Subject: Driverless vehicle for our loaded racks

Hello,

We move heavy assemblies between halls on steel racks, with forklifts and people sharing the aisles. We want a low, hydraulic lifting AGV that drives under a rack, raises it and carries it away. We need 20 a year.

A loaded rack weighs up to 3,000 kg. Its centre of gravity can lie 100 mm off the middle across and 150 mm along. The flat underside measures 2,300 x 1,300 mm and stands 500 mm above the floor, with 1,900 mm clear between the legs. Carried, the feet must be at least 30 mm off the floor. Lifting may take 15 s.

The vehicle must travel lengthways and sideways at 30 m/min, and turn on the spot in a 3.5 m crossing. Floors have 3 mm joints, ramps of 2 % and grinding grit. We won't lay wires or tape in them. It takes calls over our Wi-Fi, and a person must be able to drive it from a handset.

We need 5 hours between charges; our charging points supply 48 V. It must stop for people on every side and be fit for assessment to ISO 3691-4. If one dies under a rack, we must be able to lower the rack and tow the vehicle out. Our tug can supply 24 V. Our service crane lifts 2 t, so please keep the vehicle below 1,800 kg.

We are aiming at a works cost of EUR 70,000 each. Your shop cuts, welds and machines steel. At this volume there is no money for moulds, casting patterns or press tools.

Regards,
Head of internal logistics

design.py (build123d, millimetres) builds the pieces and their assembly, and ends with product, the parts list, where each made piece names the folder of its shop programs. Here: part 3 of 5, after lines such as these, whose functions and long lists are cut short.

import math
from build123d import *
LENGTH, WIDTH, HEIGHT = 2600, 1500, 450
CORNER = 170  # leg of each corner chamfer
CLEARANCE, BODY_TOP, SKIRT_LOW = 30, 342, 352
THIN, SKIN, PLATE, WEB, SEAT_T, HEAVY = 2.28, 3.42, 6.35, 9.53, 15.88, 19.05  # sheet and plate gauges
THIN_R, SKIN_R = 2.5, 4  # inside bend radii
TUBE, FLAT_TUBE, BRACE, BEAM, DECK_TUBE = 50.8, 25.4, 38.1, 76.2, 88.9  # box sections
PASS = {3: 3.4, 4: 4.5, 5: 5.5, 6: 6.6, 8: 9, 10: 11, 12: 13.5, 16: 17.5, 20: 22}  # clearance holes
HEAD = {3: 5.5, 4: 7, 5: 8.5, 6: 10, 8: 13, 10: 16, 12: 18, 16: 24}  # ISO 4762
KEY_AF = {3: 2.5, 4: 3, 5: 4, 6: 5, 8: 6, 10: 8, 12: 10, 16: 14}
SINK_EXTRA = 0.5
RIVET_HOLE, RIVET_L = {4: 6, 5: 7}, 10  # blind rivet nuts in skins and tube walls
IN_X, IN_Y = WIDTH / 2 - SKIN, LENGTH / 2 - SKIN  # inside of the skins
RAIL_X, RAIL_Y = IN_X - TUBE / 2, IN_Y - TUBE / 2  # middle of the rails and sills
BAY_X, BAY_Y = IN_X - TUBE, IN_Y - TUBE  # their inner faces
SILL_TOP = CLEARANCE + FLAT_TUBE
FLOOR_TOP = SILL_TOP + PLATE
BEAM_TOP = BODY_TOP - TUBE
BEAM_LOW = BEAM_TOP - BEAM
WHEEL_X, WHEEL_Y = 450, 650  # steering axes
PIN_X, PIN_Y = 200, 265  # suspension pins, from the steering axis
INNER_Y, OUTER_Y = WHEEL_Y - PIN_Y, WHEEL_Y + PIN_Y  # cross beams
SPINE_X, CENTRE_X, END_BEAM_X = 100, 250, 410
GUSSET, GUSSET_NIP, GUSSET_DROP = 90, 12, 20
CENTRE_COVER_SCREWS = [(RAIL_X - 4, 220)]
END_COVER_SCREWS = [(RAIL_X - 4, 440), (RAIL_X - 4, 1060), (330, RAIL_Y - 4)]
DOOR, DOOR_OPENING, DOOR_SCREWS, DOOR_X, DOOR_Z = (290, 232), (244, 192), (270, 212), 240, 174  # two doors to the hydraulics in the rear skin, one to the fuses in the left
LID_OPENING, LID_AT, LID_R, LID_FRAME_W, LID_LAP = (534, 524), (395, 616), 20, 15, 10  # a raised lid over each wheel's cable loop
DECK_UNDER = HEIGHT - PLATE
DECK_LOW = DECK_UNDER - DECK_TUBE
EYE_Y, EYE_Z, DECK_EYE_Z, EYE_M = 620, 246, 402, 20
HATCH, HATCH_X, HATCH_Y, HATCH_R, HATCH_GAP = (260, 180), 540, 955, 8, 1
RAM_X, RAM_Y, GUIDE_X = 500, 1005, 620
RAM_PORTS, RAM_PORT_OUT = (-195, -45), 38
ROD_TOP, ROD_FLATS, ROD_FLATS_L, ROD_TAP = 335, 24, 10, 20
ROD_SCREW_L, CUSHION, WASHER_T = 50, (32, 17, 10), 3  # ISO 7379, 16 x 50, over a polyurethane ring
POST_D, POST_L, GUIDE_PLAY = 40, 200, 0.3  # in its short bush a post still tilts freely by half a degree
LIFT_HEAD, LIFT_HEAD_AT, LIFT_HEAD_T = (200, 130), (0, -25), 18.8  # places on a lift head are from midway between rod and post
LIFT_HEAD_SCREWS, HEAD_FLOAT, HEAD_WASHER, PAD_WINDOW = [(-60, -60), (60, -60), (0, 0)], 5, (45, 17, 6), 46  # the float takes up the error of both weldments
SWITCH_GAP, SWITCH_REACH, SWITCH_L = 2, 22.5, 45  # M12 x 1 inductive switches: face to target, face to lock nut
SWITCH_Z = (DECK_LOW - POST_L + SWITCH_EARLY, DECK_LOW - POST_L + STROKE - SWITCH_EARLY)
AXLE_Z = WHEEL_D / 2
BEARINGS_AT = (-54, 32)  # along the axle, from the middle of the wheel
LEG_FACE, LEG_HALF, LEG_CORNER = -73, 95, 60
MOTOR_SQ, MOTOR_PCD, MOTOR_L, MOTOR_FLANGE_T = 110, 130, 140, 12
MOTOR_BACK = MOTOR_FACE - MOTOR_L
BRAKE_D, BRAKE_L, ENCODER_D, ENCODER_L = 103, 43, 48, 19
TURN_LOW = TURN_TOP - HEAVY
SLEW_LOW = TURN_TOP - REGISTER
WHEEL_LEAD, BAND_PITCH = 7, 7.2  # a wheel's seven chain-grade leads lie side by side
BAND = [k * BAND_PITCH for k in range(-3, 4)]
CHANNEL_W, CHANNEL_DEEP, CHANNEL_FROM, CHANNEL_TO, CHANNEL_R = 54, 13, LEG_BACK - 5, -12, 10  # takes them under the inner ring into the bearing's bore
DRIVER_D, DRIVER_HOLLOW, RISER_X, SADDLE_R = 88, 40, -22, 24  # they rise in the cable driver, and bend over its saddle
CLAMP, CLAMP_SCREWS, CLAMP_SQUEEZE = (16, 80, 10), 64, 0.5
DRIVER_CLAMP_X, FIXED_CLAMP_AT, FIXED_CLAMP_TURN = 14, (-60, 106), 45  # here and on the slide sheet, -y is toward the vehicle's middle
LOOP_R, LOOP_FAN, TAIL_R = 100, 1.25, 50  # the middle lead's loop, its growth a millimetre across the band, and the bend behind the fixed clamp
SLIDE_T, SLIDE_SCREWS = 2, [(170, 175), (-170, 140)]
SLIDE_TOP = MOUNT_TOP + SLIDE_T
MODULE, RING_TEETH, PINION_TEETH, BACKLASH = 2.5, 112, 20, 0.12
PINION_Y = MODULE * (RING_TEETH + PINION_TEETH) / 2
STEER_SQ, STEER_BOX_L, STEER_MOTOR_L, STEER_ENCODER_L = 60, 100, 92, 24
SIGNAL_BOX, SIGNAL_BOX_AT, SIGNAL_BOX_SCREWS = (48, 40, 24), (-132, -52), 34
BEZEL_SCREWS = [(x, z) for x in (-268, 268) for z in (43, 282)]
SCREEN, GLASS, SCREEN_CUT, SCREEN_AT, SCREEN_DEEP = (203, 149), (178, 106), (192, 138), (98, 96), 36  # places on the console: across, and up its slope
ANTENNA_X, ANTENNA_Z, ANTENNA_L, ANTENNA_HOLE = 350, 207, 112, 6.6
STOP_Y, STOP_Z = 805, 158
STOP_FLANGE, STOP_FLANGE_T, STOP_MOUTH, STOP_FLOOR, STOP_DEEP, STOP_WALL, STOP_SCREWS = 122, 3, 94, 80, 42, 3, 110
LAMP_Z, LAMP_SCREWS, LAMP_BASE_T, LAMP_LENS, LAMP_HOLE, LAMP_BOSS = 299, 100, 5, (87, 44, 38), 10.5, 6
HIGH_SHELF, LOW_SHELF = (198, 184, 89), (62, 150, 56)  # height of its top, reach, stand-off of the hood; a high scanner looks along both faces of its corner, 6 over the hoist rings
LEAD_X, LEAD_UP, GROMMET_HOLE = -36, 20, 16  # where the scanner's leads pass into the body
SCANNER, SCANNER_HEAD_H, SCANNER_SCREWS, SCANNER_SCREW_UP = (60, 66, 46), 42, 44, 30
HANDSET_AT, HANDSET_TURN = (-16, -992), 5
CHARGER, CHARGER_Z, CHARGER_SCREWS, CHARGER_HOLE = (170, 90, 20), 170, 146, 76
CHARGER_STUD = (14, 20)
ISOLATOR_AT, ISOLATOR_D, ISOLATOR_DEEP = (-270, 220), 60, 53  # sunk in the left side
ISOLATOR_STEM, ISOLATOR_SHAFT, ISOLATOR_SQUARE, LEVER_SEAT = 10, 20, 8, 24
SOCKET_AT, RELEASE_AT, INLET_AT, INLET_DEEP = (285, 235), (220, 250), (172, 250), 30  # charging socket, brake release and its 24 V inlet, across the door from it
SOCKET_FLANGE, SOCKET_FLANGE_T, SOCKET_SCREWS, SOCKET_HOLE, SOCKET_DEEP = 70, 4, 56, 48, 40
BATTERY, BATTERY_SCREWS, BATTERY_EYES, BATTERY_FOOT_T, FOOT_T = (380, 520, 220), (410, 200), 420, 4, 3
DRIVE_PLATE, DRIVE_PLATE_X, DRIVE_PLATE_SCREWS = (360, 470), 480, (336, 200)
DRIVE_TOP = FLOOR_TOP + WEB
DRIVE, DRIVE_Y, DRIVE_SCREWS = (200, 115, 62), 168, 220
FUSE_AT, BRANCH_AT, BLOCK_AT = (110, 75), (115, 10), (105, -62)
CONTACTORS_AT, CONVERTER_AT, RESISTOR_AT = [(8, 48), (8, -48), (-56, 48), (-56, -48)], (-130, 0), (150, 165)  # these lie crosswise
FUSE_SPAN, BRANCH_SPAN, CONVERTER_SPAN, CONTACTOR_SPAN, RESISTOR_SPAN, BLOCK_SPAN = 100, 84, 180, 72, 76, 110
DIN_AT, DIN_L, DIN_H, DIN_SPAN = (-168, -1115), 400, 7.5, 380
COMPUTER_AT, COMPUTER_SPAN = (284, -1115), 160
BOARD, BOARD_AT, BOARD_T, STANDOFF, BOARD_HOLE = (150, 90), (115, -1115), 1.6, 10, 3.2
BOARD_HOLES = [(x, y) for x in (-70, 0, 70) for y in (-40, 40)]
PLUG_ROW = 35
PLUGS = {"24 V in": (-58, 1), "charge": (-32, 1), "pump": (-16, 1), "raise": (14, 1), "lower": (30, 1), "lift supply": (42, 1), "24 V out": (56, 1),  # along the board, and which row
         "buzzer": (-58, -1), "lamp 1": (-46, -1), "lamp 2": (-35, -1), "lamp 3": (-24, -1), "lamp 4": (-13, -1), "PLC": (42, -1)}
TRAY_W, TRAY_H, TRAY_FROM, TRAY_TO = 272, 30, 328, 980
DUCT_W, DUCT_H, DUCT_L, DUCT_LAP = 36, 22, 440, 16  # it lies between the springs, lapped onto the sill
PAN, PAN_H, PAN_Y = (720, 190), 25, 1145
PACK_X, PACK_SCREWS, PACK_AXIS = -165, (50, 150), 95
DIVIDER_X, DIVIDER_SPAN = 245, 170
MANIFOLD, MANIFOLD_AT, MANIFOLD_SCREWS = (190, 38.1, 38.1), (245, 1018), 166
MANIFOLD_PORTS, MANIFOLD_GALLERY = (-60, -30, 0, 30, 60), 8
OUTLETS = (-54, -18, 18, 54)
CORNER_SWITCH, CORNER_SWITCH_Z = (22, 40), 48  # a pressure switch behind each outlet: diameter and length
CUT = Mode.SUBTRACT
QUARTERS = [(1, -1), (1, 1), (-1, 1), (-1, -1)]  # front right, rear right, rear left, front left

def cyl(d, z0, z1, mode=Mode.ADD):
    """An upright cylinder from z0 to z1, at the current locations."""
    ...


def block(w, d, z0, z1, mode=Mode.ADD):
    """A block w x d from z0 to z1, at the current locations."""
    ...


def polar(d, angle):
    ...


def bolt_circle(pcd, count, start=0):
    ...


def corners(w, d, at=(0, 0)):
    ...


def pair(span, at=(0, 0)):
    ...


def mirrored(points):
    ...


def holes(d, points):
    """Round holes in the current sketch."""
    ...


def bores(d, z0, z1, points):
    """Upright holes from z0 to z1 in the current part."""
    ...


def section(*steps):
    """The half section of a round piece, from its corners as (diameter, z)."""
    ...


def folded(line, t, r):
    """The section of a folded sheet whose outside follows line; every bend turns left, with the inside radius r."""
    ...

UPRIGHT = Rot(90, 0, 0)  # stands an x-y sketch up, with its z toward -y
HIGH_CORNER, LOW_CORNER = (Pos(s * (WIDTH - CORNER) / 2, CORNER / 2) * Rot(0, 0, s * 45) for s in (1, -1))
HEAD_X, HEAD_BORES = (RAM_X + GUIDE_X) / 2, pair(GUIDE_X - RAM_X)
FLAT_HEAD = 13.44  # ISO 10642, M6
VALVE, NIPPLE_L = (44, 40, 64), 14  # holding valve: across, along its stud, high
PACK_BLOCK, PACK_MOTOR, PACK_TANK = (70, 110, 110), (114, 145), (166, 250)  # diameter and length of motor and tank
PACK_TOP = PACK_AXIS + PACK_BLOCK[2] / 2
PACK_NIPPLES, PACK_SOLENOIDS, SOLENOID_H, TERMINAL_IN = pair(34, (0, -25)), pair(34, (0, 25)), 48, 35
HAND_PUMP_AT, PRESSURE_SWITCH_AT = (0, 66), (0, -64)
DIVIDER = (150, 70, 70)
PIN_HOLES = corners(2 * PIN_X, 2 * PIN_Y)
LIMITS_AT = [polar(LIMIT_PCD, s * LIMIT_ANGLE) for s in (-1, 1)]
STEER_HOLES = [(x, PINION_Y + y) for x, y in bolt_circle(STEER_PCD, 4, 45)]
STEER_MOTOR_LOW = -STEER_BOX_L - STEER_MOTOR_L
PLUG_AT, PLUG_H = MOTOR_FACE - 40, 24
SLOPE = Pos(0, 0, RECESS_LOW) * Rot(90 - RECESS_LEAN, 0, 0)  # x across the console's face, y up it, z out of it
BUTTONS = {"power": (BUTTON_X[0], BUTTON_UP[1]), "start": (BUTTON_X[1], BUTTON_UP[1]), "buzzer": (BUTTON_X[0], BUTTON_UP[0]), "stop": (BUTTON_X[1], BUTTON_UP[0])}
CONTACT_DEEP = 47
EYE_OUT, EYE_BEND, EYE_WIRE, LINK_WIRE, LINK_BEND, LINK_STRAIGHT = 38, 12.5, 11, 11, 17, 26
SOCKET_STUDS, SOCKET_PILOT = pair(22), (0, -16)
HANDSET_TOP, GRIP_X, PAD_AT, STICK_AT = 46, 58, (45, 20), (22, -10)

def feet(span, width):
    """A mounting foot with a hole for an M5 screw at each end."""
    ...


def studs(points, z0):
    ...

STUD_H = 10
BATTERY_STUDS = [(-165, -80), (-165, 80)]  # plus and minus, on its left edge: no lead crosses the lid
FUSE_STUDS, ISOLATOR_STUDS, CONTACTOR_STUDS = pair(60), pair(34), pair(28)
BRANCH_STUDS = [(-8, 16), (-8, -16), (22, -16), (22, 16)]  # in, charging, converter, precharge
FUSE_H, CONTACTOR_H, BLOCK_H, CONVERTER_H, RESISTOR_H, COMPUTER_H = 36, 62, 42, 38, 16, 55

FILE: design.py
def make_isolator():
    """Its M22 stem passes through the floor of a housing, whose front is z = 0; the two studs point inward."""
    with BuildPart() as isolator:
        cyl(ISOLATOR_D, -ISOLATOR_DEEP, -STOP_WALL)
        cyl(22, -STOP_WALL, ISOLATOR_STEM)
        block(ISOLATOR_SQUARE, ISOLATOR_SQUARE, ISOLATOR_STEM, ISOLATOR_SHAFT)
        cyl(4, ISOLATOR_STEM, ISOLATOR_SHAFT, CUT)
        studs(ISOLATOR_STUDS, -ISOLATOR_DEEP - STUD_H)
    return isolator.part


def make_isolator_lever():
    low, top = ISOLATOR_STEM + 1, LEVER_SEAT + 6
    with BuildPart() as lever:
        block(14, 56, low, top)
        fillet(edges().filter_by(Axis.Z), 5)
        cyl(24, low, top)
        block(ISOLATOR_SQUARE + 0.1, ISOLATOR_SQUARE + 0.1, low, ISOLATOR_SHAFT, CUT)
        cyl(PASS[4], low, top, CUT)
        cyl(9, LEVER_SEAT, top, CUT)
    return lever.part


def make_branch_fuses():
    with BuildPart() as holder:
        block(BRANCH_SPAN - 14, 52, 0, FUSE_H)
        chamfer(edges().group_by(Axis.Z)[-1], 2)
        feet(BRANCH_SPAN, 24)
        studs(BRANCH_STUDS, FUSE_H)
    return holder.part


def make_contactor():
    with BuildPart() as contactor:
        cyl(58, 0, CONTACTOR_H)
        fillet(edges().group_by(Axis.Z)[-1], 4)
        feet(CONTACTOR_SPAN, 22)
        studs(CONTACTOR_STUDS, CONTACTOR_H)
    return contactor.part


def make_precharge_resistor():
    with BuildPart() as resistor:
        block(RESISTOR_SPAN - 14, 28, 0, RESISTOR_H)
        chamfer(edges().filter_by(Axis.X).group_by(Axis.Z)[-1], 5)
        feet(RESISTOR_SPAN, 28)
    return resistor.part


def make_distribution_block():
    with BuildPart() as bus:
        block(BLOCK_SPAN - 14, 64, 0, BLOCK_H)
        block(BLOCK_SPAN, 4, BLOCK_H - 8, BLOCK_H, CUT)  # between the poles
        feet(BLOCK_SPAN, 30)
    return bus.part


def make_converter():
    with BuildPart() as converter:
        block(CONVERTER_SPAN - 20, 80, 0, CONVERTER_H)
        with GridLocations(8, 0, 13, 1):
            block(4, 80, CONVERTER_H - 6, CONVERTER_H, CUT)
        feet(CONVERTER_SPAN, 60)
    return converter.part


def make_computer():
    with BuildPart() as computer:
        block(COMPUTER_SPAN - 20, 130, 0, COMPUTER_H)
        with Locations((0, -15)), GridLocations(8, 0, 15, 1):
            block(4, 90, COMPUTER_H - 8, COMPUTER_H, CUT)
        feet(COMPUTER_SPAN, 100)
    return computer.part


def make_din_rail():
    """TS35 x 7.5, EN 60715."""
    with BuildPart() as rail:
        block(DIN_L, 27, 0, DIN_H)
        block(DIN_L, 35, DIN_H - 1, DIN_H)
        block(DIN_L, 25, 1, DIN_H, CUT)
        bores(PASS[5], 0, 1, pair(DIN_SPAN))
    return rail.part


# Units on the rail: place along it, width, depth, height.
DIN_UNITS = {"PLC": (-114, 130, 100, 75), "Safety relay": (-22.5, 45, 100, 112), "Motion monitor": (45, 22.5, 100, 112), "Network switch": (115, 44, 96, 78), "Radio": (160, 40, 96, 84)}
MONITORS_AT = [(k - 1.5) * DIN_UNITS["Motion monitor"][1] for k in range(4)]  # one for each wheel, plugged side by side onto the safety relay


def make_rail_unit(name):
    _, w, d, h = DIN_UNITS[name]
    with BuildPart() as unit:
        block(w, d, 3, DIN_H + h - 18)
        block(w, d - 40, DIN_H, DIN_H + h)  # terminals stand on the steps beside it
        block(w, 35, DIN_H - 1, DIN_H, CUT)
        block(w, 34, 3, DIN_H, CUT)  # its catches reach under the rail's lips
    return unit.part


def make_output_board():
    with BuildPart() as board:
        with BuildSketch():
            RectangleRounded(*BOARD, 3)
            holes(BOARD_HOLE, BOARD_HOLES)
        extrude(amount=BOARD_T)
    return board.part


def make_standoff():
    with BuildPart() as standoff:
        cyl(1.18 * 5.5, 0, STANDOFF)
        chamfer(edges().filter_by(GeomType.CIRCLE), 0.44)
        with BuildSketch():
            RegularPolygon(5.5 / 2, 6, major_radius=False, rotation=30)
        extrude(amount=STANDOFF, mode=Mode.INTERSECT)
        cyl(3, STANDOFF - 6, STANDOFF, CUT)
        cyl(2.35, -0.75, 0)
        cyl(3, -6, -0.75)
        chamfer(edges().group_by(Axis.Z)[0], 0.3)
    return standoff.part


def make_cable_tray():
    with BuildPart() as tray:
        extrude(Plane.XZ * folded([(-TRAY_W / 2, TRAY_H), (-TRAY_W / 2, 0), (TRAY_W / 2, 0), (TRAY_W / 2, TRAY_H)], THIN, THIN_R), (TRAY_TO - TRAY_FROM) / 2, both=True)
    return tray.part


def make_sill_duct():
    """Carries the thin leads past a wheel; x = 0 is its edge on the sill."""
    with BuildPart() as duct:
        extrude(Plane.XZ * folded([(-DUCT_W, DUCT_H), (-DUCT_W, 0), (0, 0)], THIN, THIN_R), DUCT_L / 2, both=True)
    return duct.part


# ================================================================ fasteners
def hex_socket(flats, top, deep):
    with BuildSketch(Plane.XY.offset(top)) as hexagon:
        RegularPolygon(flats / 2, 6, major_radius=False)
    extrude(hexagon.sketch, -deep, mode=CUT)


def make_cap_screw(m, length):
    with BuildPart() as screw:
        revolve(section((0, -length), (m - 1, -length), (m, 0.5 - length), (m, 0), (HEAD[m], 0), (HEAD[m], 0.9 * m), (HEAD[m] - 0.2 * m, m), (0, m)), Axis.Z)
        hex_socket(KEY_AF[m], m, 0.55 * m)
    return screw.part


def make_button_screw(m, length):
    with BuildPart() as screw:
        revolve(section((0, -length), (m - 1, -length), (m, 0.5 - length), (m, 0), (1.9 * m, 0), (1.9 * m, 0.08 * m), (1.5 * m, 0.35 * m), (0.85 * m, 0.55 * m), (0, 0.55 * m)), Axis.Z)
        hex_socket(0.6 * m, 0.55 * m, 0.35 * m)
    return screw.part


def make_flat_screw(m, length):
    with BuildPart() as screw:
        revolve(section((0, -length), (m - 1, -length), (m, 0.5 - length), (m, (m - FLAT_HEAD) / 2), (FLAT_HEAD, 0), (0, 0)), Axis.Z)
        hex_socket(4, 0, 2.5)
    return screw.part


def make_shoulder_screw():
    """ISO 7379, 16 x 50, M12; its shoulder stands on z = 0."""
    head = ROD_SCREW_L + 10
    with BuildPart() as screw:
        revolve(section((0, -18), (10, -18), (12, -17), (12, -4), (9.6, -4), (9.6, 0), (16, 0), (16, ROD_SCREW_L), (24, ROD_SCREW_L), (24, head - 1), (22, head), (0, head)), Axis.Z)
        hex_socket(8, head, 6.6)
    return screw.part


def make_set_screw(length):
    """ISO 4026, M6."""
    with BuildPart() as screw:
        revolve(section((0, -length), (4, -length), (6, 1 - length), (6, 0), (0, 0)), Axis.Z)
        hex_socket(3, 0, 3.2)
    return screw.part


def make_rivet_nut(m):
    """Its flush head lies in z = 0. The bulge that it gets behind the sheet is left out"""
    with BuildPart() as nut:
        cyl(RIVET_HOLE[m], -RIVET_L, 0)
        cyl(m, -RIVET_L, 0, CUT)
    return nut.part


def make_lock_nut():
    """ISO 7040, M16."""
    with BuildPart() as nut:
        with BuildSketch():
            RegularPolygon(24 / 2, 6, major_radius=False)
        extrude(amount=14.8)
        cyl(22, 14.8, 19.6)
        cyl(16, 0, 19.6, CUT)
    return nut.part


def make_washer(outer, bore, t):
    with BuildPart() as washer:
        cyl(outer, 0, t)
        cyl(bore, 0, t, CUT)
    return washer.part


# ================================================================ places
UP, DOWN = (0, 0, 1), (0, 0, -1)
TURNED, OVER = Rot(0, 0, 180), Rot(180, 0, 0)
HALVES = [Location(), TURNED]  # the vehicle's front and rear, or right and left
HANDS = [OVER, Location(), Rot(0, 180, 0), TURNED]  # a plate of the rear right corner, in each of QUARTERS
ALONG_Y, ON_END = Rot(0, 0, 90), Rot(0, 90, 0)


def at(points, z=0):
    return [Pos(x, y, z) for x, y in points]


def within(outer, *inner):
    """Each of the inner places, in each of the outer ones."""
    return [a * b for a in outer for b in inner]


def way(place, direction=UP):
    return [round(v, 6) for v in (place * Pos(direction)).position - place.position]


def point(place, *offset):
    return [round(v, 3) for v in (place * Pos(offset or (0, 0, 0))).position]


def fourfold(x, y, z, turn=Location()):
    return [Pos(sx * x, sy * y, z) * turn for sx, sy in QUARTERS]


def handed(x, y, z):
    return [place * hand for place, hand in zip(fourfold(x, y, z), HANDS)]


def across_bays(y):
    """An upright sheet of the right side, in each of QUARTERS."""
    return [Pos(0, sy * y, SILL_TOP) * (TURNED if sx < 0 else Location()) * UPRIGHT for sx, sy in QUARTERS]


def on_sides(z):
    return within(HALVES, Pos(RAIL_X, 0, z) * ALONG_Y)


def on_ends(z):
    return within(HALVES, Pos(0, -RAIL_Y, z))


def on_corners(z):
    return [place * Rot(0, 0, 45 + 90 * k) * Pos(0, TUBE / 2) for k, place in enumerate(fourfold(IN_X - CORNER / 2, IN_Y - CORNER / 2, z))]


SILL_Z, BEAM_Z, RAIL_Z = CLEARANCE + FLAT_TUBE / 2, BEAM_LOW + BEAM / 2, BEAM_TOP + TUBE / 2
FRONT = Pos(0, -LENGTH / 2)
ENDS = within(HALVES, FRONT)
SIDE_FACES = within(HALVES, Pos(WIDTH / 2, 0) * ALONG_Y * UPRIGHT)  # x along the side, y up, z out
RIGHT_FACE, LEFT_FACE = SIDE_FACES  # the left side has the same rings and stops as the right
FRONT_FACE, REAR_FACE = within(ENDS, UPRIGHT)
CONSOLE = FRONT * SLOPE
GUSSETS = [Pos(sx * (SPINE_X + TUBE / 2), wy + dy * (BEAM / 2 - PIN_Y), BEAM_TOP - GUSSET_DROP) * Rot(0, 0, {(1, 1): 0, (-1, 1): 90, (-1, -1): 180, (1, -1): 270}[sx, dy])
           for wy in (-WHEEL_Y, WHEEL_Y) for sx, dy in QUARTERS]
POSTS = [place for x, y in ((RAIL_X, INNER_Y), (RAIL_X, OUTER_Y), (END_BEAM_X, RAIL_Y)) for place in fourfold(x, y, (SILL_TOP + BEAM_LOW) / 2, ON_END)]

WHEELS = ["front right", "rear right", "rear left", "front left"]
UNITS = [Pos(sx * WHEEL_X, sy * WHEEL_Y) * (TURNED if sx < 0 else Location()) for sx, sy in QUARTERS]  # the traction motors point inboard
AXLE = Pos(0, 0, AXLE_Z) * ON_END
AXLES = within(UNITS, AXLE)
GEARMOTORS = within(UNITS, Pos(0, PINION_Y, TURN_LOW))
PINION_PHASE = Rot(0, 0, 180 / PINION_TEETH)  # a gap of the pinion faces a tooth of the ring
PINIONS = within(UNITS, Pos(0, PINION_Y) * PINION_PHASE)
PINS = within(UNITS, *at(PIN_HOLES))
HUB_BEARINGS = within(AXLES, *[Pos(0, 0, z) for z in BEARINGS_AT])
SLEWS = within(UNITS, Pos(0, 0, SLEW_LOW))
LOOP_HANDS = [sx * sy for sx, sy in QUARTERS]  # each wheel's cable loop lies toward the vehicle's middle
SLIDES = [unit * Pos(0, 0, SLIDE_TOP - SLIDE_T / 2) * Rot(90 - 90 * hand, 0, 0) for unit, hand in zip(UNITS, LOOP_HANDS)]
SLIDE_SEATS = [unit * Pos(x, hand * y, SLIDE_TOP) for unit, hand in zip(UNITS, LOOP_HANDS) for x, y in SLIDE_SCREWS]
DRIVER_CLAMPS = within(UNITS, Pos(DRIVER_CLAMP_X, 0, SLIDE_TOP))
FIXED_CLAMPS = [unit * Pos(FIXED_CLAMP_AT[0], hand * FIXED_CLAMP_AT[1], SLIDE_TOP) * Rot(0, 0, hand * FIXED_CLAMP_TURN) for unit, hand in zip(UNITS, LOOP_HANDS)]
LIDS = within(HALVES, *at(pair(2 * LID_AT[0], (0, LID_AT[1])), BODY_TOP + THIN))

RAMS, GUIDES = fourfold(RAM_X, RAM_Y, BEAM_TOP), fourfold(GUIDE_X, RAM_Y, BEAM_TOP)
RAMS = [place * (TURNED if sy < 0 else Location()) for place, (_, sy) in zip(RAMS, QUARTERS)]  # the ports face the vehicle's ends
PORTS = [Pos(0, RAM_PORT_OUT, z) * TURNED * UPRIGHT for z in RAM_PORTS]
SWITCH_FACES = [Pos(s * GUIDE_X, -RAM_Y - (POST_D - GUIDE_PLAY) / 2 - SWITCH_GAP - SWITCH_REACH) * TURNED * UPRIGHT for s in (1, -1)]
HATCHES = fourfold(HATCH_X, HATCH_Y, DECK_UNDER)  # one over each cylinder
ROD_ENDS, POST_SEATS = fourfold(RAM_X, RAM_Y, ROD_TOP), fourfold(GUIDE_X, RAM_Y, DECK_LOW + LIFT_HEAD_T)
LIFT_HEADS = [place * Rot(0, 0, 90 - 90 * sy) for place, (_, sy) in zip(fourfold(HEAD_X, RAM_Y, DECK_LOW), QUARTERS)]
HEAD_SEATS = within(LIFT_HEADS, *at(LIFT_HEAD_SCREWS, LIFT_HEAD_T + HEAVY))
PAN_TOP = FLOOR_TOP + THIN
PACK = Pos(PACK_X, PAN_Y, PAN_TOP)

HIGH_SHELVES, LOW_SHELVES = within(ENDS, HIGH_CORNER * Pos(0, 0, HIGH_SHELF[0])), within(ENDS, LOW_CORNER * Pos(0, 0, LOW_SHELF[0]))
SHELVES = HIGH_SHELVES + LOW_SHELVES  # like scanners face each other across the diagonals
HOODS = within(HIGH_SHELVES, Pos(0, -HIGH_SHELF[2])) + within(LOW_SHELVES, Pos(0, -LOW_SHELF[2]))
SCANNERS = within(HOODS, Pos(0, -SKIN, SKIN))
LAMPS = [end * corner * Pos(0, 0, LAMP_Z) * UPRIGHT for corner in (HIGH_CORNER, LOW_CORNER) for end in ENDS]
STOP_BOXES = within(SIDE_FACES, *at(pair(2 * STOP_Y, (0, STOP_Z))))
HOUSINGS = STOP_BOXES + [LEFT_FACE * Pos(ISOLATOR_AT)]
ISOLATOR = HOUSINGS[-1] * Pos(0, 0, STOP_FLANGE_T - STOP_DEEP)
STOPS = within(STOP_BOXES, Pos(0, 0, STOP_FLANGE_T - STOP_DEEP)) + [CONSOLE * Pos(BUTTONS["stop"])]
START, POWER, BUZZER = (CONSOLE * Pos(BUTTONS[name]) for name in ("start", "power", "buzzer"))
TOUCHSCREEN = CONSOLE * Pos(SCREEN_AT)
ANTENNAS = within([FRONT_FACE], *at(pair(2 * ANTENNA_X, (0, ANTENNA_Z))))
EYES = [place for z in (EYE_Z, DECK_EYE_Z) for place in within(SIDE_FACES, *at(pair(2 * EYE_Y, (0, z))))]
LINK_DROP = EYE_BEND - (EYE_WIRE + LINK_WIRE) / 2 + LINK_BEND  # the link lies on the bottom of the eye
CHARGING = REAR_FACE * Pos(0, CHARGER_Z)
DOORS = within([REAR_FACE], *at(pair(2 * DOOR_X, (0, DOOR_Z)))) + [LEFT_FACE * Pos(0, DOOR_Z)]
SOCKET, RELEASE, INLET = within([LEFT_FACE], *at([SOCKET_AT, RELEASE_AT, INLET_AT]))
M5_NUTS = (at(mirrored(CENTRE_COVER_SCREWS + END_COVER_SCREWS), BODY_TOP) + within([FRONT_FACE], *at(BEZEL_SCREWS)) + within([CHARGING], *at(pair(CHARGER_SCREWS)))
           + within(DOORS, *at(corners(*DOOR_SCREWS))))
M4_NUTS = within(HOUSINGS, *at(corners(STOP_SCREWS, STOP_SCREWS))) + within(LAMPS, *at(pair(LAMP_SCREWS))) + within([SOCKET], *at(corners(SOCKET_SCREWS, SOCKET_SCREWS)))
HANDSET = Pos(*HANDSET_AT, HEIGHT) * Rot(0, 0, HANDSET_TURN)
HANDSET_KEYS = within([HANDSET * Pos(*PAD_AT, HANDSET_TOP)], *at(bolt_circle(25, 4)))

DRIVE_PLATES = within(HALVES, Pos(DRIVE_PLATE_X, 0, DRIVE_TOP))  # their top faces
DRIVES = within(DRIVE_PLATES, Pos(0, -DRIVE_Y) * TURNED, Pos(0, DRIVE_Y))
FUSE, BRANCH, BLOCK = within(DRIVE_PLATES[1:], *at([FUSE_AT, BRANCH_AT, BLOCK_AT]))  # every fuse stands just behind the left door
CONVERTER, RESISTOR, *CONTACTORS = within(DRIVE_PLATES[1:], *within(at([CONVERTER_AT, RESISTOR_AT, *CONTACTORS_AT]), ALONG_Y))  # two main contactors, then charging and pump
DIN_RAIL, COMPUTER = Pos(*DIN_AT, FLOOR_TOP), Pos(*COMPUTER_AT, FLOOR_TOP)
ON_RAIL = {name: DIN_RAIL * Pos(unit[0], 0) for name, unit in DIN_UNITS.items()}
OUTPUT_BOARD = Pos(*BOARD_AT, FLOOR_TOP + STANDOFF)
UNIT_SCREWS = [place * Pos(x, y, FOOT_T) for places, span in ((DRIVES, DRIVE_SCREWS), ([FUSE], FUSE_SPAN), ([BRANCH], BRANCH_SPAN), ([RESISTOR], RESISTOR_SPAN), ([CONVERTER], CONVERTER_SPAN),
                                                              (CONTACTORS, CONTACTOR_SPAN), ([BLOCK], BLOCK_SPAN), ([COMPUTER], COMPUTER_SPAN)) for place in places for x, y in pair(span)]


def sunk(m, top):
    """The seat of a cap screw in its counterbore."""
    return top - m - SINK_EXTRA


COPIES = {}


def placed(name, piece, places):
    COPIES[name] = [place * piece for place in places]
    return COPIES[name]


BEND = 4  # bend radius in diameters, where there is room
HEAVY_LEAD, THIN_LEAD, LEAD_D = 13, 5, 6
HOSE, HOSE_REACH = 12, 75  # thermoplastic DN6, SAE 100R7, 190 bar, least bend radius 35; from a nipple to the first corner, for ferrule and bend
TRAY_Z, OVERPASS_Z = FLOOR_TOP + 10, 118
SIDE_LANES = [(BAY_X - x, FLOOR_TOP + z) for z in (3, 9) for x in (9, 3)]  # close to the posts, so that the springs can be let down past them
OVER_MOTOR_Z, DOWNCOMER_X, WHEEL_LANE, FAN_Y = 188, 50, 105, 290
HOSE_PASSAGE, LEAD_PASSAGE, FIRST_LANE, LANE_PITCH, LANES = 226, 252, 34, 7, 7  # beside the battery, clear of its foot; the thin leads' lanes in a tray
PLUS, MINUS, OIL = "red rubber", "black rubber", "#202020 rubber"


def bends(d, route, riding=()):
    """The points of a cable along the corners of its route, with round bends. riding: the bodies that carry the first corners."""
    spots = [Vector(*p) for p in route]
    legs = [b - a for a, b in zip(spots, spots[1:])]
    wanted = [0] + [BEND * d * math.tan(math.radians(a.get_angle(b)) / 2) for a, b in zip(legs, legs[1:])] + [0]
    room = [min(1, 0.98 * leg.length / (a + b or 1)) for leg, a, b in zip(legs, wanted, wanted[1:])]
    setback = [w * min(before, after) for w, before, after in zip(wanted, [1] + room, room + [1])]
    through = []
    for k, leg in enumerate(legs):
        along, ends = leg.normalized(), [(k, setback[k]), (k + 1, -setback[k + 1])]
        if leg.length - setback[k] - setback[k + 1] < d / 2:
            ends = ends[1:] if k else ends[:1]
        through += [[riding[i] if i < len(riding) else "chassis", [round(v, 2) for v in spots[i] + along * by], [round(v, 4) for v in along]] for i, by in ends]
    return through


def cable(d, route, finish=MINUS, riding=()):
    return {"d": d, "finish": finish, "through": bends(d, route, riding)}


def over(spot, z):
    return (spot[0], spot[1], z)


def drop(z, spot):
    """Down onto a terminal from the height z."""
    return [over(spot, z), spot]


def rise(spot, z):
    return [spot, over(spot, z)]


def arch(a, z, b):
    return rise(a, z) + drop(z, b)


def sweep_round(centre, radius, angles):
    """Places on an arc, each with the way on."""
    turn = math.copysign(90, angles[-1] - angles[0])
    return [(centre + Vector(polar(2 * radius, angle)), Vector(polar(2, angle + turn))) for angle in angles]


def steering_loop(o):
    """The lead that lies o left of the band's middle: from the driver's clamp once round to the fixed clamp, and on through the bend behind it."""
    along, left = (Vector(polar(2, FIXED_CLAMP_TURN + turn)) for turn in (0, 90))
    first, clamp = LOOP_R + LOOP_FAN * o, Vector(FIXED_CLAMP_AT)
    far = Vector(DRIVER_CLAMP_X + CLAMP[0] / 2, o - 2 * first)
    second = (clamp + left * o - far).dot(left) / (1 + left.Y)
    return [*sweep_round(far + Vector(0, first), first, (45, 0, -45)), *sweep_round(far + Vector(0, second), second, (270, 225, 180, 90 + FIXED_CLAMP_TURN)),
            *sweep_round(clamp + along * CLAMP[0] / 2 + left * TAIL_R, TAIL_R - o, (FIXED_CLAMP_TURN - 90, 0, 45, 90))]


def wheel_cables(k):
    """Seven leads lie side by side in the turning plate's channel and rise in the cable driver to its clamp. From there to the fixed clamp each makes one free loop,
    580 to 880 long, on the slide sheet: steering only bends it, to a radius of eight diameters at the least. Tied on the spine beam, they drop into the tray and run to the wheel's drive.
    Their plugs are at the motors; the drive's ends have ferrules, and are threaded through the channel with the bearing in place."""
    s = -LOOP_HANDS[k]  # the way to the vehicle's middle, in the unit's y
    carrier, mount, placed_route = f"{WHEELS[k]} carrier", f"{WHEELS[k]} mount", lambda route: [point(UNITS[k], *p) for p in route]
    (box_x, box_y), box_low, motor_z, socket_z = SIGNAL_BOX_AT, TURN_LOW - SIGNAL_BOX[2], TURN_LOW + STEER_MOTOR_LOW, DRIVE_TOP + 22
    plug_top, across = AXLE_Z + MOTOR_SQ / 2 + PLUG_H, OVER_MOTOR_Z + 8
    low, high, down = SLEW_LOW - CHANNEL_DEEP + WHEEL_LEAD / 2, SLIDE_TOP + WHEEL_LEAD / 2, DOWNCOMER_X - WHEEL_X
    round_rib = lambda x, z, behind, side: [(x, PINION_Y, z), *rise((behind + 50, PINION_Y, z), across), (behind, LEG_HALF, across), (behind, side, across)]
    heads = [(MINUS, [(box_x - SIGNAL_BOX[0] / 2, box_y - 12, box_low + 8), (box_x - 64, box_y - 12, box_low + 8)]),
             *[("orange rubber", [(PLUG_AT, side, plug_top)]) for side in BAND[1:4]],
             ("green rubber", [(PLUG_AT, BAND[4], plug_top)]),
             ("green rubber", round_rib(-27, motor_z - 12, -172, BAND[5])),
             ("orange rubber", round_rib(-STEER_SQ / 2 - 12, motor_z + 26, -160, BAND[6]))]
    found = []
    for side, (finish, head) in zip(BAND, heads):
        o = s * side
        head = head + [(head[-1][0], side, low), (RISER_X, side, low), (RISER_X, side, high), (DRIVER_CLAMP_X + CLAMP[0] / 2, side, high)]
        loop = steering_loop(-o)
        y, lane, fan, socket = -s * loop[-1][0].Y, WHEEL_LANE - WHEEL_X + o, s * (WHEEL_Y - FAN_Y - o), DRIVE_PLATE_X - WHEEL_X + 4 * o
        tail = [(-PIN_X, y, high), (-PIN_X - 50, y, high), (SPINE_X - WHEEL_X + 30, y, BEAM_TOP + 7), (down, y, BEAM_TOP + 7), (down, y, 200 - 0.4 * o), (lane, y + s * 120, TRAY_Z), (lane, fan, TRAY_Z),
                (-230, fan, TRAY_Z), (-140, fan, socket_z), (socket, fan, socket_z), (socket, s * (WHEEL_Y - DRIVE_Y - DRIVE[1] / 2), socket_z)]
        found.append({"d": WHEEL_LEAD, "finish": finish, "through": [*bends(WHEEL_LEAD, placed_route(head), [carrier] * len(head)),
                                                                     *[[mount, point(UNITS[k], p.X, -s * p.Y, high), way(UNITS[k], (on.X, -s * on.Y, 0))] for p, on in loop],
                                                                     *bends(WHEEL_LEAD, placed_route(tail), [mount] * 2)]})
    # The brake's and the encoder's leads are tied along the motor, below the plug's top, so that they swing under the cross beams with it.
    brake_x, encoder_x = MOTOR_BACK - BRAKE_L / 2, MOTOR_BACK - BRAKE_L - ENCODER_L / 2
    tails = [[(brake_x, -BRAKE_D / 2, AXLE_Z), (brake_x, -BRAKE_D / 2 - 18, AXLE_Z), (brake_x + 40, box_y - 6, OVER_MOTOR_Z), *drop(OVER_MOTOR_Z, (box_x + 8, box_y, box_low))],
             [*rise((encoder_x, 0, AXLE_Z + ENCODER_D / 2), OVER_MOTOR_Z), (PLUG_AT - 12, 0, OVER_MOTOR_Z)],
             *[[*rise((x, y, TURN_LOW + SWITCH_REACH - SWITCH_L), 214), (box_x - 54, y, 214), (box_x - 54, box_y + y / 12, 214), *drop(214, (box_x - 6, box_y + y / 12, box_low))] for x, y in LIMITS_AT]]
    return found + [cable(4, placed_route(route), riding=[carrier] * len(route)) for route in tails]


def tray_run(lane, end, passage, z=OVERPASS_Z, lane_z=TRAY_Z):
    """From the passage beside the battery, over the wheels' cables, into a lane of the tray at one end."""
    return [(passage, end * (FAN_Y - 20 + abs(passage) / 8), z), (lane, end * (360 + abs(lane) / 2), z), (lane, end * 540, lane_z)]


def round_battery(a, y, z, b):
    """From one drive plate to the other: under the centre beams and past an end of the battery, which can be lifted out between them."""
    return [*rise(a, z), *[(math.copysign(CENTRE_X + 80, end[0]), y, z) for end in (a, b)], *drop(z, b)]


def pole(x, plus):
    """A terminal of the distribution block; the plus pole lies toward the rear."""
    return point(BLOCK, x, -16 if plus else 16, BLOCK_H)


def drive_top(k, x):
    return point(DRIVES[k], x, 12 - DRIVE[1] / 2, DRIVE[2])


def stud(place, at, h):
    return point(place, *at, h + STUD_H)


def power_cables():
    plus, minus = ((x, y, FLOOR_TOP + BATTERY[2] + 2) for x, y in BATTERY_STUDS)
    fuse, isolator = [stud(FUSE, p, FUSE_H) for p in FUSE_STUDS], [point(ISOLATOR, *p, -ISOLATOR_DEEP - STUD_H) for p in ISOLATOR_STUDS]
    first, second, charging, pump = ([stud(place, p, CONTACTOR_H) for p in CONTACTOR_STUDS] for place in CONTACTORS)
    branch = [stud(BRANCH, p, FUSE_H) for p in BRANCH_STUDS]
    motor = [point(PACK, TERMINAL_IN - PACK_BLOCK[0] / 2 - PACK_MOTOR[1], y, PACK_TOP + NIPPLE_L) for y in (-12, 12)]
    found = [cable(HEAVY_LEAD, arch(a, z, b), PLUS) for a, z, b in ((plus, 332, fuse[1]), (fuse[0], 200, first[0]), (first[1], 215, second[1]), (second[0], 200, pole(-14, True)))]
    (x, y, z), (_, front, _) = isolator
    found += [cable(HEAVY_LEAD, [*rise(minus, 332), (x + 250, y - 50, 332), (x + 110, y, z), isolator[0]]),
              cable(HEAVY_LEAD, [isolator[1], (x + 70, front, z), *drop(z, pole(42, False))])]
    for k, (sx, sy) in enumerate(QUARTERS):  # twin core
        start, end = pole(7 - 7 * sx, sy > 0), drive_top(k, 0)
        found.append(cable(12, round_battery(start, sy * (FAN_Y - 10), 204, end) if sx > 0 else arch(start, 235, end)))
    found += [cable(THIN_LEAD, arch(point(RESISTOR, x, 0, RESISTOR_H), z, end), PLUS) for x, z, end in ((-22, 140, branch[3]), (22, 150, pole(42, True)))]
    found += [cable(THIN_LEAD, arch(point(CONVERTER, -66, y, CONVERTER_H), z, end), finish) for y, z, end, finish in ((-8, 165, pole(-42, False), MINUS), (8, 172, branch[2], PLUS))]
    found += [cable(10, arch(a, z, b), PLUS) for a, z, b in ((pole(-36, True), 225, pump[0]), (point(FUSE, -30, 12, FUSE_H), 165, branch[0]), (branch[1], 250, charging[0]))]
    for start, z, passage, lane, end, finish in ((pump[1], 200, -300, -52, motor[0], PLUS), (pole(-28, False), 185, -286, -40, motor[1], MINUS)):
        found.append(cable(10, [*rise(start, z), (passage, 170, 160), *tray_run(lane, 1, passage), *rise((lane, 1050 + lane, TRAY_Z), 270), *drop(270, end)], finish))
    for s, start, z, passage, lane, finish in ((1, charging[1], 200, -272, 52, PLUS), (-1, pole(-14, False), 190, -258, 38, MINUS)):
        contact, behind = (point(CHARGING, s * CHARGER_STUD[0], s * CHARGER_STUD[1], deep) for deep in (-4, -52))
        found.append(cable(10, [contact, *rise(behind, 260 + 6 * s), (lane, 1010, 260 + 6 * s), (lane, 1010, TRAY_Z), *tray_run(lane, 1, passage, 140 + 6 * s)[::-1], (passage, 130, 190), *drop(z, start)], finish))
    for spot, end, finish in zip(SOCKET_STUDS, (charging[0], pole(28, False)), (PLUS, MINUS)):
        back, behind = (point(SOCKET, *spot, -SOCKET_DEEP - STUD_H - deep) for deep in (0, 70))
        found.append(cable(10, [back, behind, *drop(back[2], end)], finish))
    return found


def hoses():
    valves = [[point(ram * PORTS[0], 0, up, VALVE[1] + NIPPLE_L) for up in (0, 30)] for ram in RAMS]  # lift, lower
    outlets = [(DIVIDER_X + x, PAN_Y - 17, PAN_TOP + DIVIDER[2] + NIPPLE_L) for x in OUTLETS]
    returns = [(MANIFOLD_AT[0] + x, MANIFOLD_AT[1], FLOOR_TOP + MANIFOLD[2] + NIPPLE_L) for x in MANIFOLD_PORTS]
    pack = [point(PACK, x, y, PACK_TOP + NIPPLE_L) for x, y in PACK_NIPPLES]
    over_pack, over_outlets, over_returns = (nipple[2] + HOSE_REACH for nipple in (pack[0], outlets[0], returns[0]))

    def turn_in(k, line):
        """From a valve round toward the middle of the end bay."""
        (x, y, z), (sx, sy) = valves[k][line], QUARTERS[k]
        out = y + sy * HOSE_REACH
        return [(x, y, z), (x, out, z), (sx * (380, 400)[line], out, z)]

    routes = [arch(pack[0], over_pack + 15, (outlets[0][0], PAN_Y + 17, outlets[0][2])), arch(pack[1], over_pack, returns[0]),
              [*turn_in(1, 0)[:2], *rise((365, 1205, valves[1][0][2] + 4), over_outlets), *drop(over_outlets, outlets[3])], [*turn_in(1, 1), (385, 1075, over_returns), *drop(over_returns, returns[4])],
              [*turn_in(2, 0), (-362, 1040, over_outlets), (150, 1040, over_outlets), *drop(over_outlets, outlets[2])],
              [*turn_in(2, 1), (-400, 1054, 132), (-200, 1040, 132), (130, 1054, over_returns - 15), *drop(over_returns, returns[3])]]
    for k, line, end, z in ((0, 0, outlets[1], over_outlets + 32), (0, 1, returns[2], over_returns + 18), (3, 0, outlets[0], over_outlets + 16), (3, 1, returns[1], over_returns)):
        sx = QUARTERS[k][0]
        lane, passage, across = sx * (8 + 15 * line), sx * (HOSE_PASSAGE + 14 * line), -1015 + 16 * line
        routes.append([*turn_in(k, line), (turn_in(k, line)[2][0], across, TRAY_Z), (lane, across, TRAY_Z), *tray_run(lane, -1, passage)[::-1], *tray_run(lane, 1, passage),
                       *rise((lane, 966 + 22 * (sx < 0) - 14 * line * (sx < 0), TRAY_Z), z), *drop(z, end)])
    pipes = [[point(ram * PORTS[0], 0, VALVE[2] - 16, 18), point(ram * PORTS[1], 0, -9.5, 18)] for ram in RAMS]
    return [cable(HOSE, route, OIL) for route in routes] + [cable(8, route, "zinc steel") for route in pipes]


def terminal(name, x, row=-1):
    """A terminal of a unit on the rail, in its front or its rear row."""
    _, _, deep, h = DIN_UNITS[name]
    return point(ON_RAIL[name], x, row * (deep / 2 - 10), DIN_H + h - 18)


def board_plug(name):
    x, row = PLUGS[name]
    return point(OUTPUT_BOARD, x, row * PLUG_ROW, BOARD_T)


def computer_socket(x):
    return point(COMPUTER, x, 48, COMPUTER_H)


def side_lane(sx, k, z):
    """From the rear corner along the sill, and up under the front end beam."""
    x, low, y = sx * SIDE_LANES[k][0], SIDE_LANES[k][1], -1112 - 8 * k
    return [(x, 1085, 120 - 8 * k), (x, 1020, low), (x, y, low), (x, y, z), (sx * 370, y, z)]


def control_cables():
    found = []
    for place, x, deep, z, end in ((TOUCHSCREEN, -60, SCREEN_DEEP, 250, terminal("Network switch", 14)), (TOUCHSCREEN, -75, SCREEN_DEEP, 262, terminal("PLC", 56)), (START, -5, CONTACT_DEEP, 236, terminal("PLC", 46)),
                                   (BUZZER, 0, 30, 274, board_plug("buzzer")), (STOPS[4], 5, CONTACT_DEEP, 216, terminal("Safety relay", 7)),
                                   (ANTENNAS[0], 0, 14, 284, terminal("Radio", -8)), (ANTENNAS[1], 0, 14, 280, terminal("Radio", 8))):
        found.append(cable(THIN_LEAD, [point(place, x, 0, -deep), *rise(point(place, x, 0, -deep - 22), z), *drop(z, end)]))
    for a, z, b in ((terminal("PLC", 56, 1), 235, board_plug("PLC")), (terminal("PLC", 32, 1), 196, terminal("Safety relay", -20, 1)), (terminal("PLC", 46, 1), 222, terminal("Network switch", -14, 1)),
                    (terminal("Network switch", 0, 1), 196, terminal("Radio", 0, 1)), (terminal("Network switch", 14, 1), 246, computer_socket(-50)), (board_plug("24 V out"), 160, computer_socket(-62)),
                    (board_plug("24 V out"), 258, terminal("PLC", 26, 1)), (terminal("PLC", 16, 1), 208, terminal("Network switch", 7, 1)), (terminal("Network switch", -7, 1), 212, terminal("Radio", 12, 1)),
                    (terminal("Safety relay", 20, 1), 228, board_plug("lift supply"))):
        found.append(cable(LEAD_D, arch(a, z, b), "grey rubber"))
    coil, mirror = (lambda k: point(CONTACTORS[k], 0, 20, CONTACTOR_H)), (lambda k: point(CONTACTORS[k], 0, -20, CONTACTOR_H))
    relay, monitor = (lambda x, up: drop(up, terminal("Safety relay", x, 1))), (lambda k, up: drop(up, terminal("Motion monitor", MONITORS_AT[k], 1)))
    from_skin = lambda place, spot, deep: [point(place, *spot, -deep - out) for out in (0, 40)]
    left = [(rise(point(CONVERTER, 66, 20, CONVERTER_H), 150), drop(170, board_plug("24 V in"))),
            (rise(coil(2), 172), drop(180, board_plug("charge"))),
            (rise(coil(3), 180), drop(192, board_plug("pump"))),
            (rise(drive_top(3, -22), 164), monitor(3, 200)),
            (rise(drive_top(2, 22), 188), monitor(2, 208)),
            (rise(mirror(3), 196), relay(9, 216)),
            (rise(coil(0), 204), relay(3, 224)),
            (rise(point(RESISTOR, 0, 0, RESISTOR_H), 150), relay(-3, 232)),
            (from_skin(RELEASE, (5, 10), CONTACT_DEEP), relay(-9, 240)),
            (from_skin(SOCKET, SOCKET_PILOT, SOCKET_DEEP), relay(-15, 248)),
            (rise(point(CONVERTER, 66, 0, CONVERTER_H), 142), [*drop(256, point(POWER, 0, 0, -56)), point(POWER, 0, 0, -30)])]
    right = [(rise(drive_top(0, 45), 188), relay(15, 238)), (rise(drive_top(0, 22), 164), monitor(0, 246)), (rise(drive_top(1, -22), 196), monitor(1, 254)),
             (rise(drive_top(0, 70), 175), drop(180, computer_socket(-36)))]
    for sx, runs in ((-1, left), (1, right)):  # from the centre bay to the front bay
        for k, (start, end) in enumerate(runs):
            layer, across = (LANE_PITCH * n for n in divmod(k, LANES))
            lane, passage, z = sx * (FIRST_LANE + across), sx * (LEAD_PASSAGE + across), TRAY_Z + layer
            found.append(cable(LEAD_D, [*start, (passage, -190, 150 + layer), *tray_run(lane, -1, passage, OVERPASS_Z + layer, z), (lane, -900, z), (lane, -1010, end[0][2]), *end], "grey rubber"))
    # From drive to drive: CAN, which ends at the battery; and 24 V, safe torque off and the towing release.
    links = [arch(mirror(0), 178, coil(1)), arch(drive_top(3, -70), 324, (BATTERY_STUDS[0][0], 0, FLOOR_TOP + BATTERY[2])), arch(point(CONVERTER, 66, -20, CONVERTER_H), 196, drive_top(3, -45)),
             [*from_skin(INLET, (0, 0), INLET_DEEP), *from_skin(RELEASE, (5, -10), CONTACT_DEEP)[::-1]],
             [*from_skin(RELEASE, (-5, 0), CONTACT_DEEP), *drop(RELEASE_AT[1], drive_top(3, 22))]]
    for x, z in ((70, 172), (45, 184)):
        links += [arch(drive_top(0, -x), z, drive_top(1, x)), round_battery(drive_top(1, -x), FAN_Y - 10, z, drive_top(2, x)), arch(drive_top(2, -x), z, drive_top(3, x))]
    found += [cable(LEAD_D, route, "grey rubber") for route in links]
    for k, (spot, z, up, end) in enumerate(zip(PACK_SOLENOIDS + [PRESSURE_SWITCH_AT], (332, 292, 284), (150, 160, 270), (board_plug("raise"), board_plug("lower"), terminal("PLC", -4, 1))), len(right)):
        lane, passage = FIRST_LANE + LANE_PITCH * k, LEAD_PASSAGE + LANE_PITCH * k
        found.append(cable(THIN_LEAD, [*rise(point(PACK, *spot, PACK_TOP + SOLENOID_H), z), (lane, 1026, z), (lane, 1026, 170), (lane, 950, TRAY_Z), *tray_run(lane, 1, passage)[::-1], *tray_run(lane, -1, passage),
                                       (lane, -900, TRAY_Z), (lane, -1010, up), *drop(up, end)]))
    # The divider's four pressure switches lie in series with the pack's.
    switch = lambda x, out: (DIVIDER_X + x, PAN_Y + DIVIDER[1] / 2 + CORNER_SWITCH[1] + out, PAN_TOP + CORNER_SWITCH_Z)
    found += [cable(4, [switch(a + 3, 0), switch(a + 3, 20), switch(b - 3, 20), switch(b - 3, 0)]) for a, b in zip(OUTLETS, OUTLETS[1:])]
    found.append(cable(4, [switch(OUTLETS[0] - 3, 0), *arch(switch(OUTLETS[0] - 3, 20), 310, point(PACK, PRESSURE_SWITCH_AT[0], PRESSURE_SWITCH_AT[1] + 6, PACK_TOP + SOLENOID_H))]))
    for k, (face, z) in enumerate((face, z) for face in SWITCH_FACES for z in SWITCH_Z):
        tail, out = (point(face, 0, z, SWITCH_REACH - SWITCH_L - deep) for deep in (0, 20))
        found.append(cable(4, [tail, out, (0.9 * out[0], out[1], 187 + 6 * k), *drop(187 + 6 * k, terminal("PLC", -56 + 9 * k))]))
    return found


def outside_cables():
    """The scanners, lamps and side stop buttons; those of the rear end run forward along the sills."""
    found = []

    def home(start, k, z, end):
        sx = math.copysign(1, start[0])
        if start[1] < 0:
            return [(sx * 520, -1165 - 8 * k, z), (sx * 370, -1165 - 8 * k, z), *drop(z, end)]
        return [*side_lane(sx, k, z), *drop(z, end)]

    for n, (hood, (_, _, off)) in enumerate(zip(HOODS, (HIGH_SHELF, HIGH_SHELF, LOW_SHELF, LOW_SHELF))):
        for k, end in enumerate((terminal("Network switch", -16 + 6 * n) if n > 1 else terminal("PLC", -14 + 9 * n), terminal("Safety relay", -18 + 4 * n))):
            y, z, out = -34 + 7 * k, LEAD_UP + 2.7 - 5.4 * k, -72 + 6 * k
            loop = [point(hood, *p) for p in ((-SCANNER[0] / 2, y, z), (out, y, z), (out, 10, z), (LEAD_X, off - 20, z), (LEAD_X, off + 40 + 8 * k, z))]
            found.append(cable(THIN_LEAD, loop + home(loop[0], k, 204 - 6 * k - 12 * (n % 2), end)))
    for n, lamp in enumerate(LAMPS):
        back = point(lamp, 0, 0, -30)
        found.append(cable(THIN_LEAD, [point(lamp, 0, 0, -LAMP_BOSS), back, over(back, 165), *home(back, 2, 211 - 24 * (n % 2), board_plug(f"lamp {n + 1}"))]))
    for sx, front, rear in ((1, STOPS[0], STOPS[1]), (-1, STOPS[3], STOPS[2])):
        x, low = sx * SIDE_LANES[3][0], SIDE_LANES[3][1]
        ends = [point(stop, 0, -19, 10 - CONTACT_DEEP) for stop in (front, rear)]
        found.append(cable(THIN_LEAD, [ends[1], over(ends[1], 100), (x, ends[1][1] - 40, 95), (x, ends[1][1] - 100, low), (x, ends[0][1] + 100, low), (x, ends[0][1] + 40, 95), over(ends[0], 100), ends[0]]))
        top = point(front, 0, 19, 10 - CONTACT_DEEP)
        found.append(cable(THIN_LEAD, [*rise(top, 205), (sx * (BAY_X - 7), top[1] - 50, 205), (sx * (BAY_X - 7), -1100, 205), (sx * 370, -1100, 205), *drop(205, terminal("Safety relay", 3 * sx))]))
    return found


def wiring():
    return [*[run for k in range(len(WHEELS)) for run in wheel_cables(k)], *power_cables(), *hoses(), *control_cables(), *outside_cables()]


# ================================================================ names, joins and steps
def every(*names):
    return [f"{name}-{k + 1}" for name in names for k in range(len(COPIES[name]))]


def share(part, parts, *names):
    """The copies that fall to one of several equal parts, such as one wheel unit of four."""
    return [f"{name}-{k + 1}" for name in names for k in range(len(COPIES[name])) if k * parts // len(COPIES[name]) == part]


def joined(how, name, *others):
    """A join wherever a copy of name touches a copy of the others."""
    found = []
    for other in others:
        for a, first in zip(every(name), COPIES[name]):
            box = first.bounding_box(optimal=False)
            for b, second in zip(every(other), COPIES[other]):
                near = second.bounding_box(optimal=False)
                if all(lo - 0.5 < top and low < hi + 0.5 for lo, hi, low, top in zip(box.min, box.max, near.min, near.max)) and first.distance_to(second) < 0.3:
                    found.append([a, b, how])
    return found


def matched(how, name, other):
    """A join between each copy of name and the like-numbered copy of other."""
    count = len(COPIES[name]) // len(COPIES[other])
    return [[copy, f"{other}-{k // count + 1}", how] for k, copy in enumerate(every(name))]


def put(copies, direction, travel):
    return {"put": copies, "from": list(direction), "travel": travel}


def put_on(names, places, travel, direction=UP):
    """One step for each of the places, along its own axis."""
    return [put(share(k, len(places), *names), way(place, direction), travel) for k, place in enumerate(places)]


def put_by_face(name, places, travel):
    """One step for all the copies that go in from the same side."""
    ways = [tuple(way(place)) for place in places]
    return [put([copy for copy, own in zip(every(name), ways) if own == side], side, travel) for side in dict.fromkeys(ways)]


def chassis_steps():
    return [
        {"put": every("Centre floor")},
        put(share(0, 2, "Floor bearer"), DOWN, 40),
        put(every("Floor brace"), DOWN, 40),
        *put_on(["Side sill"], SIDE_FACES, 60),
        put(share(1, 2, "Floor bearer"), UP, 60),
        put(share(0, 2, "Corner rail"), UP, 60),
        put(every("End sill"), UP, 60),
        put(every("Front floor", "Rear floor", "Post", "Eye post", "Side brace"), UP, 300),
        put(every("Cable tray", "Sill duct", "Centre bulkhead", "End bulkhead"), UP, 260),
        put(every("Cross beam"), UP, 100),
        put(every("Centre beam", "Spine beam", "End beam"), UP, 100),
        put(every("Frame gusset", "Seat plate"), UP, 60),
        put(every("Switch bracket"), DOWN, 260),
        put(every("Top side rail", "Top end rail", "Cover bearer"), UP, 60),
        put(every("Top bearer") + share(1, 2, "Corner rail"), UP, 60),
        put(every("Cover spine"), UP, 60),
        put(every("Right skin"), (1, 0, 0), 30),
        put(every("Left skin"), (-1, 0, 0), 30),
        put(every("Front skin"), (0, -1, 0), 230),
        put(every("Rear skin"), (0, 1, 0), 230),
        *[put([plate], way(lamp), 20) for plate, lamp in zip(every("High shelf", "Low shelf"), LAMPS)],
        put(every("Spring sleeve"), DOWN, 270),  # once the frame has cooled and their holes are drilled
        *put_by_face("M5 rivet nut", M5_NUTS, 15),
        *put_by_face("M4 rivet nut", M4_NUTS, 15),
        put(every("Pin wiper"), UP, 80),
        put(every("Spring bush"), UP, 60),
    ]

def wheel_unit_steps(k):
    own = lambda *names: share(k, 4, *names)
    out, inboard, keyed = way(AXLES[k]), way(AXLES[k], DOWN), way(PINIONS[k], (1, 0, 0))
    bearing = lambda i: share(2 * k + i, 8, "Hub bearing inner ring", "Hub bearing outer ring", "Hub bearing balls")
    return [
        {"group": f"{WHEELS[k]} hub", "steps": [{"put": own("Wheel hub")}, put(own("Tyre"), out, 140), put(bearing(0), inboard, 40), put(own("Bearing spacer"), out, 110), put(bearing(1), out, 50)]},
        {"group": f"{WHEELS[k]} unit", "steps": [
            {"put": own("Turning plate")},
            put(own("Wheel leg"), DOWN, 30),
            put(own("Leg rib"), inboard, 90),
            put(own("Striker pin"), UP, 50),
            put(own("Steering limit switch"), DOWN, 30),
            put(own("Stub axle"), out, 170),
            put(own("Axle screw, thread lock"), inboard, 50),
            put([f"@{WHEELS[k]} hub"], out, 170),
            put(own("Axle circlip"), out, 30),
            put(own("Signal box"), DOWN, 60),
            put(own("Signal box screw, thread lock"), DOWN, 40),
            put(own(*TRACTION), inboard, 240),
            put(own("Motor screw, thread lock"), inboard, 220),
            put(own("Wheel key"), DOWN, 12),
            {"group": f"{WHEELS[k]} flange", "steps": [{"put": own("Drive flange")}, put(own("Hub seal"), inboard, 20)]},
            put([f"@{WHEELS[k]} flange"], out, 95),
            put(own("Flange screw, thread lock"), out, 40),
            put(own("Key screw, thread lock"), DOWN, 20),
            put(own("Hub cap"), out, 15),
            {"group": f"{WHEELS[k]} gearmotor", "steps": [{"put": own(*STEERING)}, put(own("Pinion key"), keyed, 8), put(own("Pinion"), UP, 50), put(own("Pinion screw, thread lock"), keyed, 15)]},
            {"put": [f"@{WHEELS[k]} gearmotor"], "path": [way(UNITS[k], move) for move in ((0, 0, -8), (0, 10, 0), (0, 0, -40), (0, 120, 0))]},
            *[{"put": [screw for screw, (x, _) in zip(own("Gearmotor screw, thread lock"), STEER_HOLES) if side * x > 0], "path": [[0, 0, -22], way(UNITS[k], (150 * side, 0, 0))]} for side in (-1, 1)],
            {"group": f"{WHEELS[k]} mount", "steps": [
                {"put": own("Wheel plate")},
                put(own("Stop pin"), UP, 50),
                put(own("Slewing inner ring", "Slewing outer ring", "Slewing balls"), DOWN, 40),
                put(own("Outer ring screw, thread lock"), UP, 40),
                put(own("Ring gear"), DOWN, 40),  # the bearing centres it before it is screwed
                put(own("Ring gear screw, thread lock"), UP, 40)]},
            put([f"@{WHEELS[k]} mount"], UP, 60),
            put(own("Inner ring screw, thread lock"), UP, 80)]},
        put([f"@{WHEELS[k]} unit"], UP, 360),
        put(own("Suspension spring"), DOWN, 220),
        put(own("Spring pin"), DOWN, 310),
        put(own("Pin screw, thread lock"), UP, 60),
        put(own("Spring seat"), DOWN, 100),
        put(own("Spring nut"), DOWN, 100),
        put(own("Slide sheet", "Cable driver"), UP, 80),  # the leads are threaded up through the bore first
        put(share(k, 8, "Cable clamp") + share(4 + k, 8, "Cable clamp"), UP, 30),
        put(own("Slide screw, thread lock", "Driver screw, thread lock", "Clamp screw, thread lock"), UP, 80),
    ]
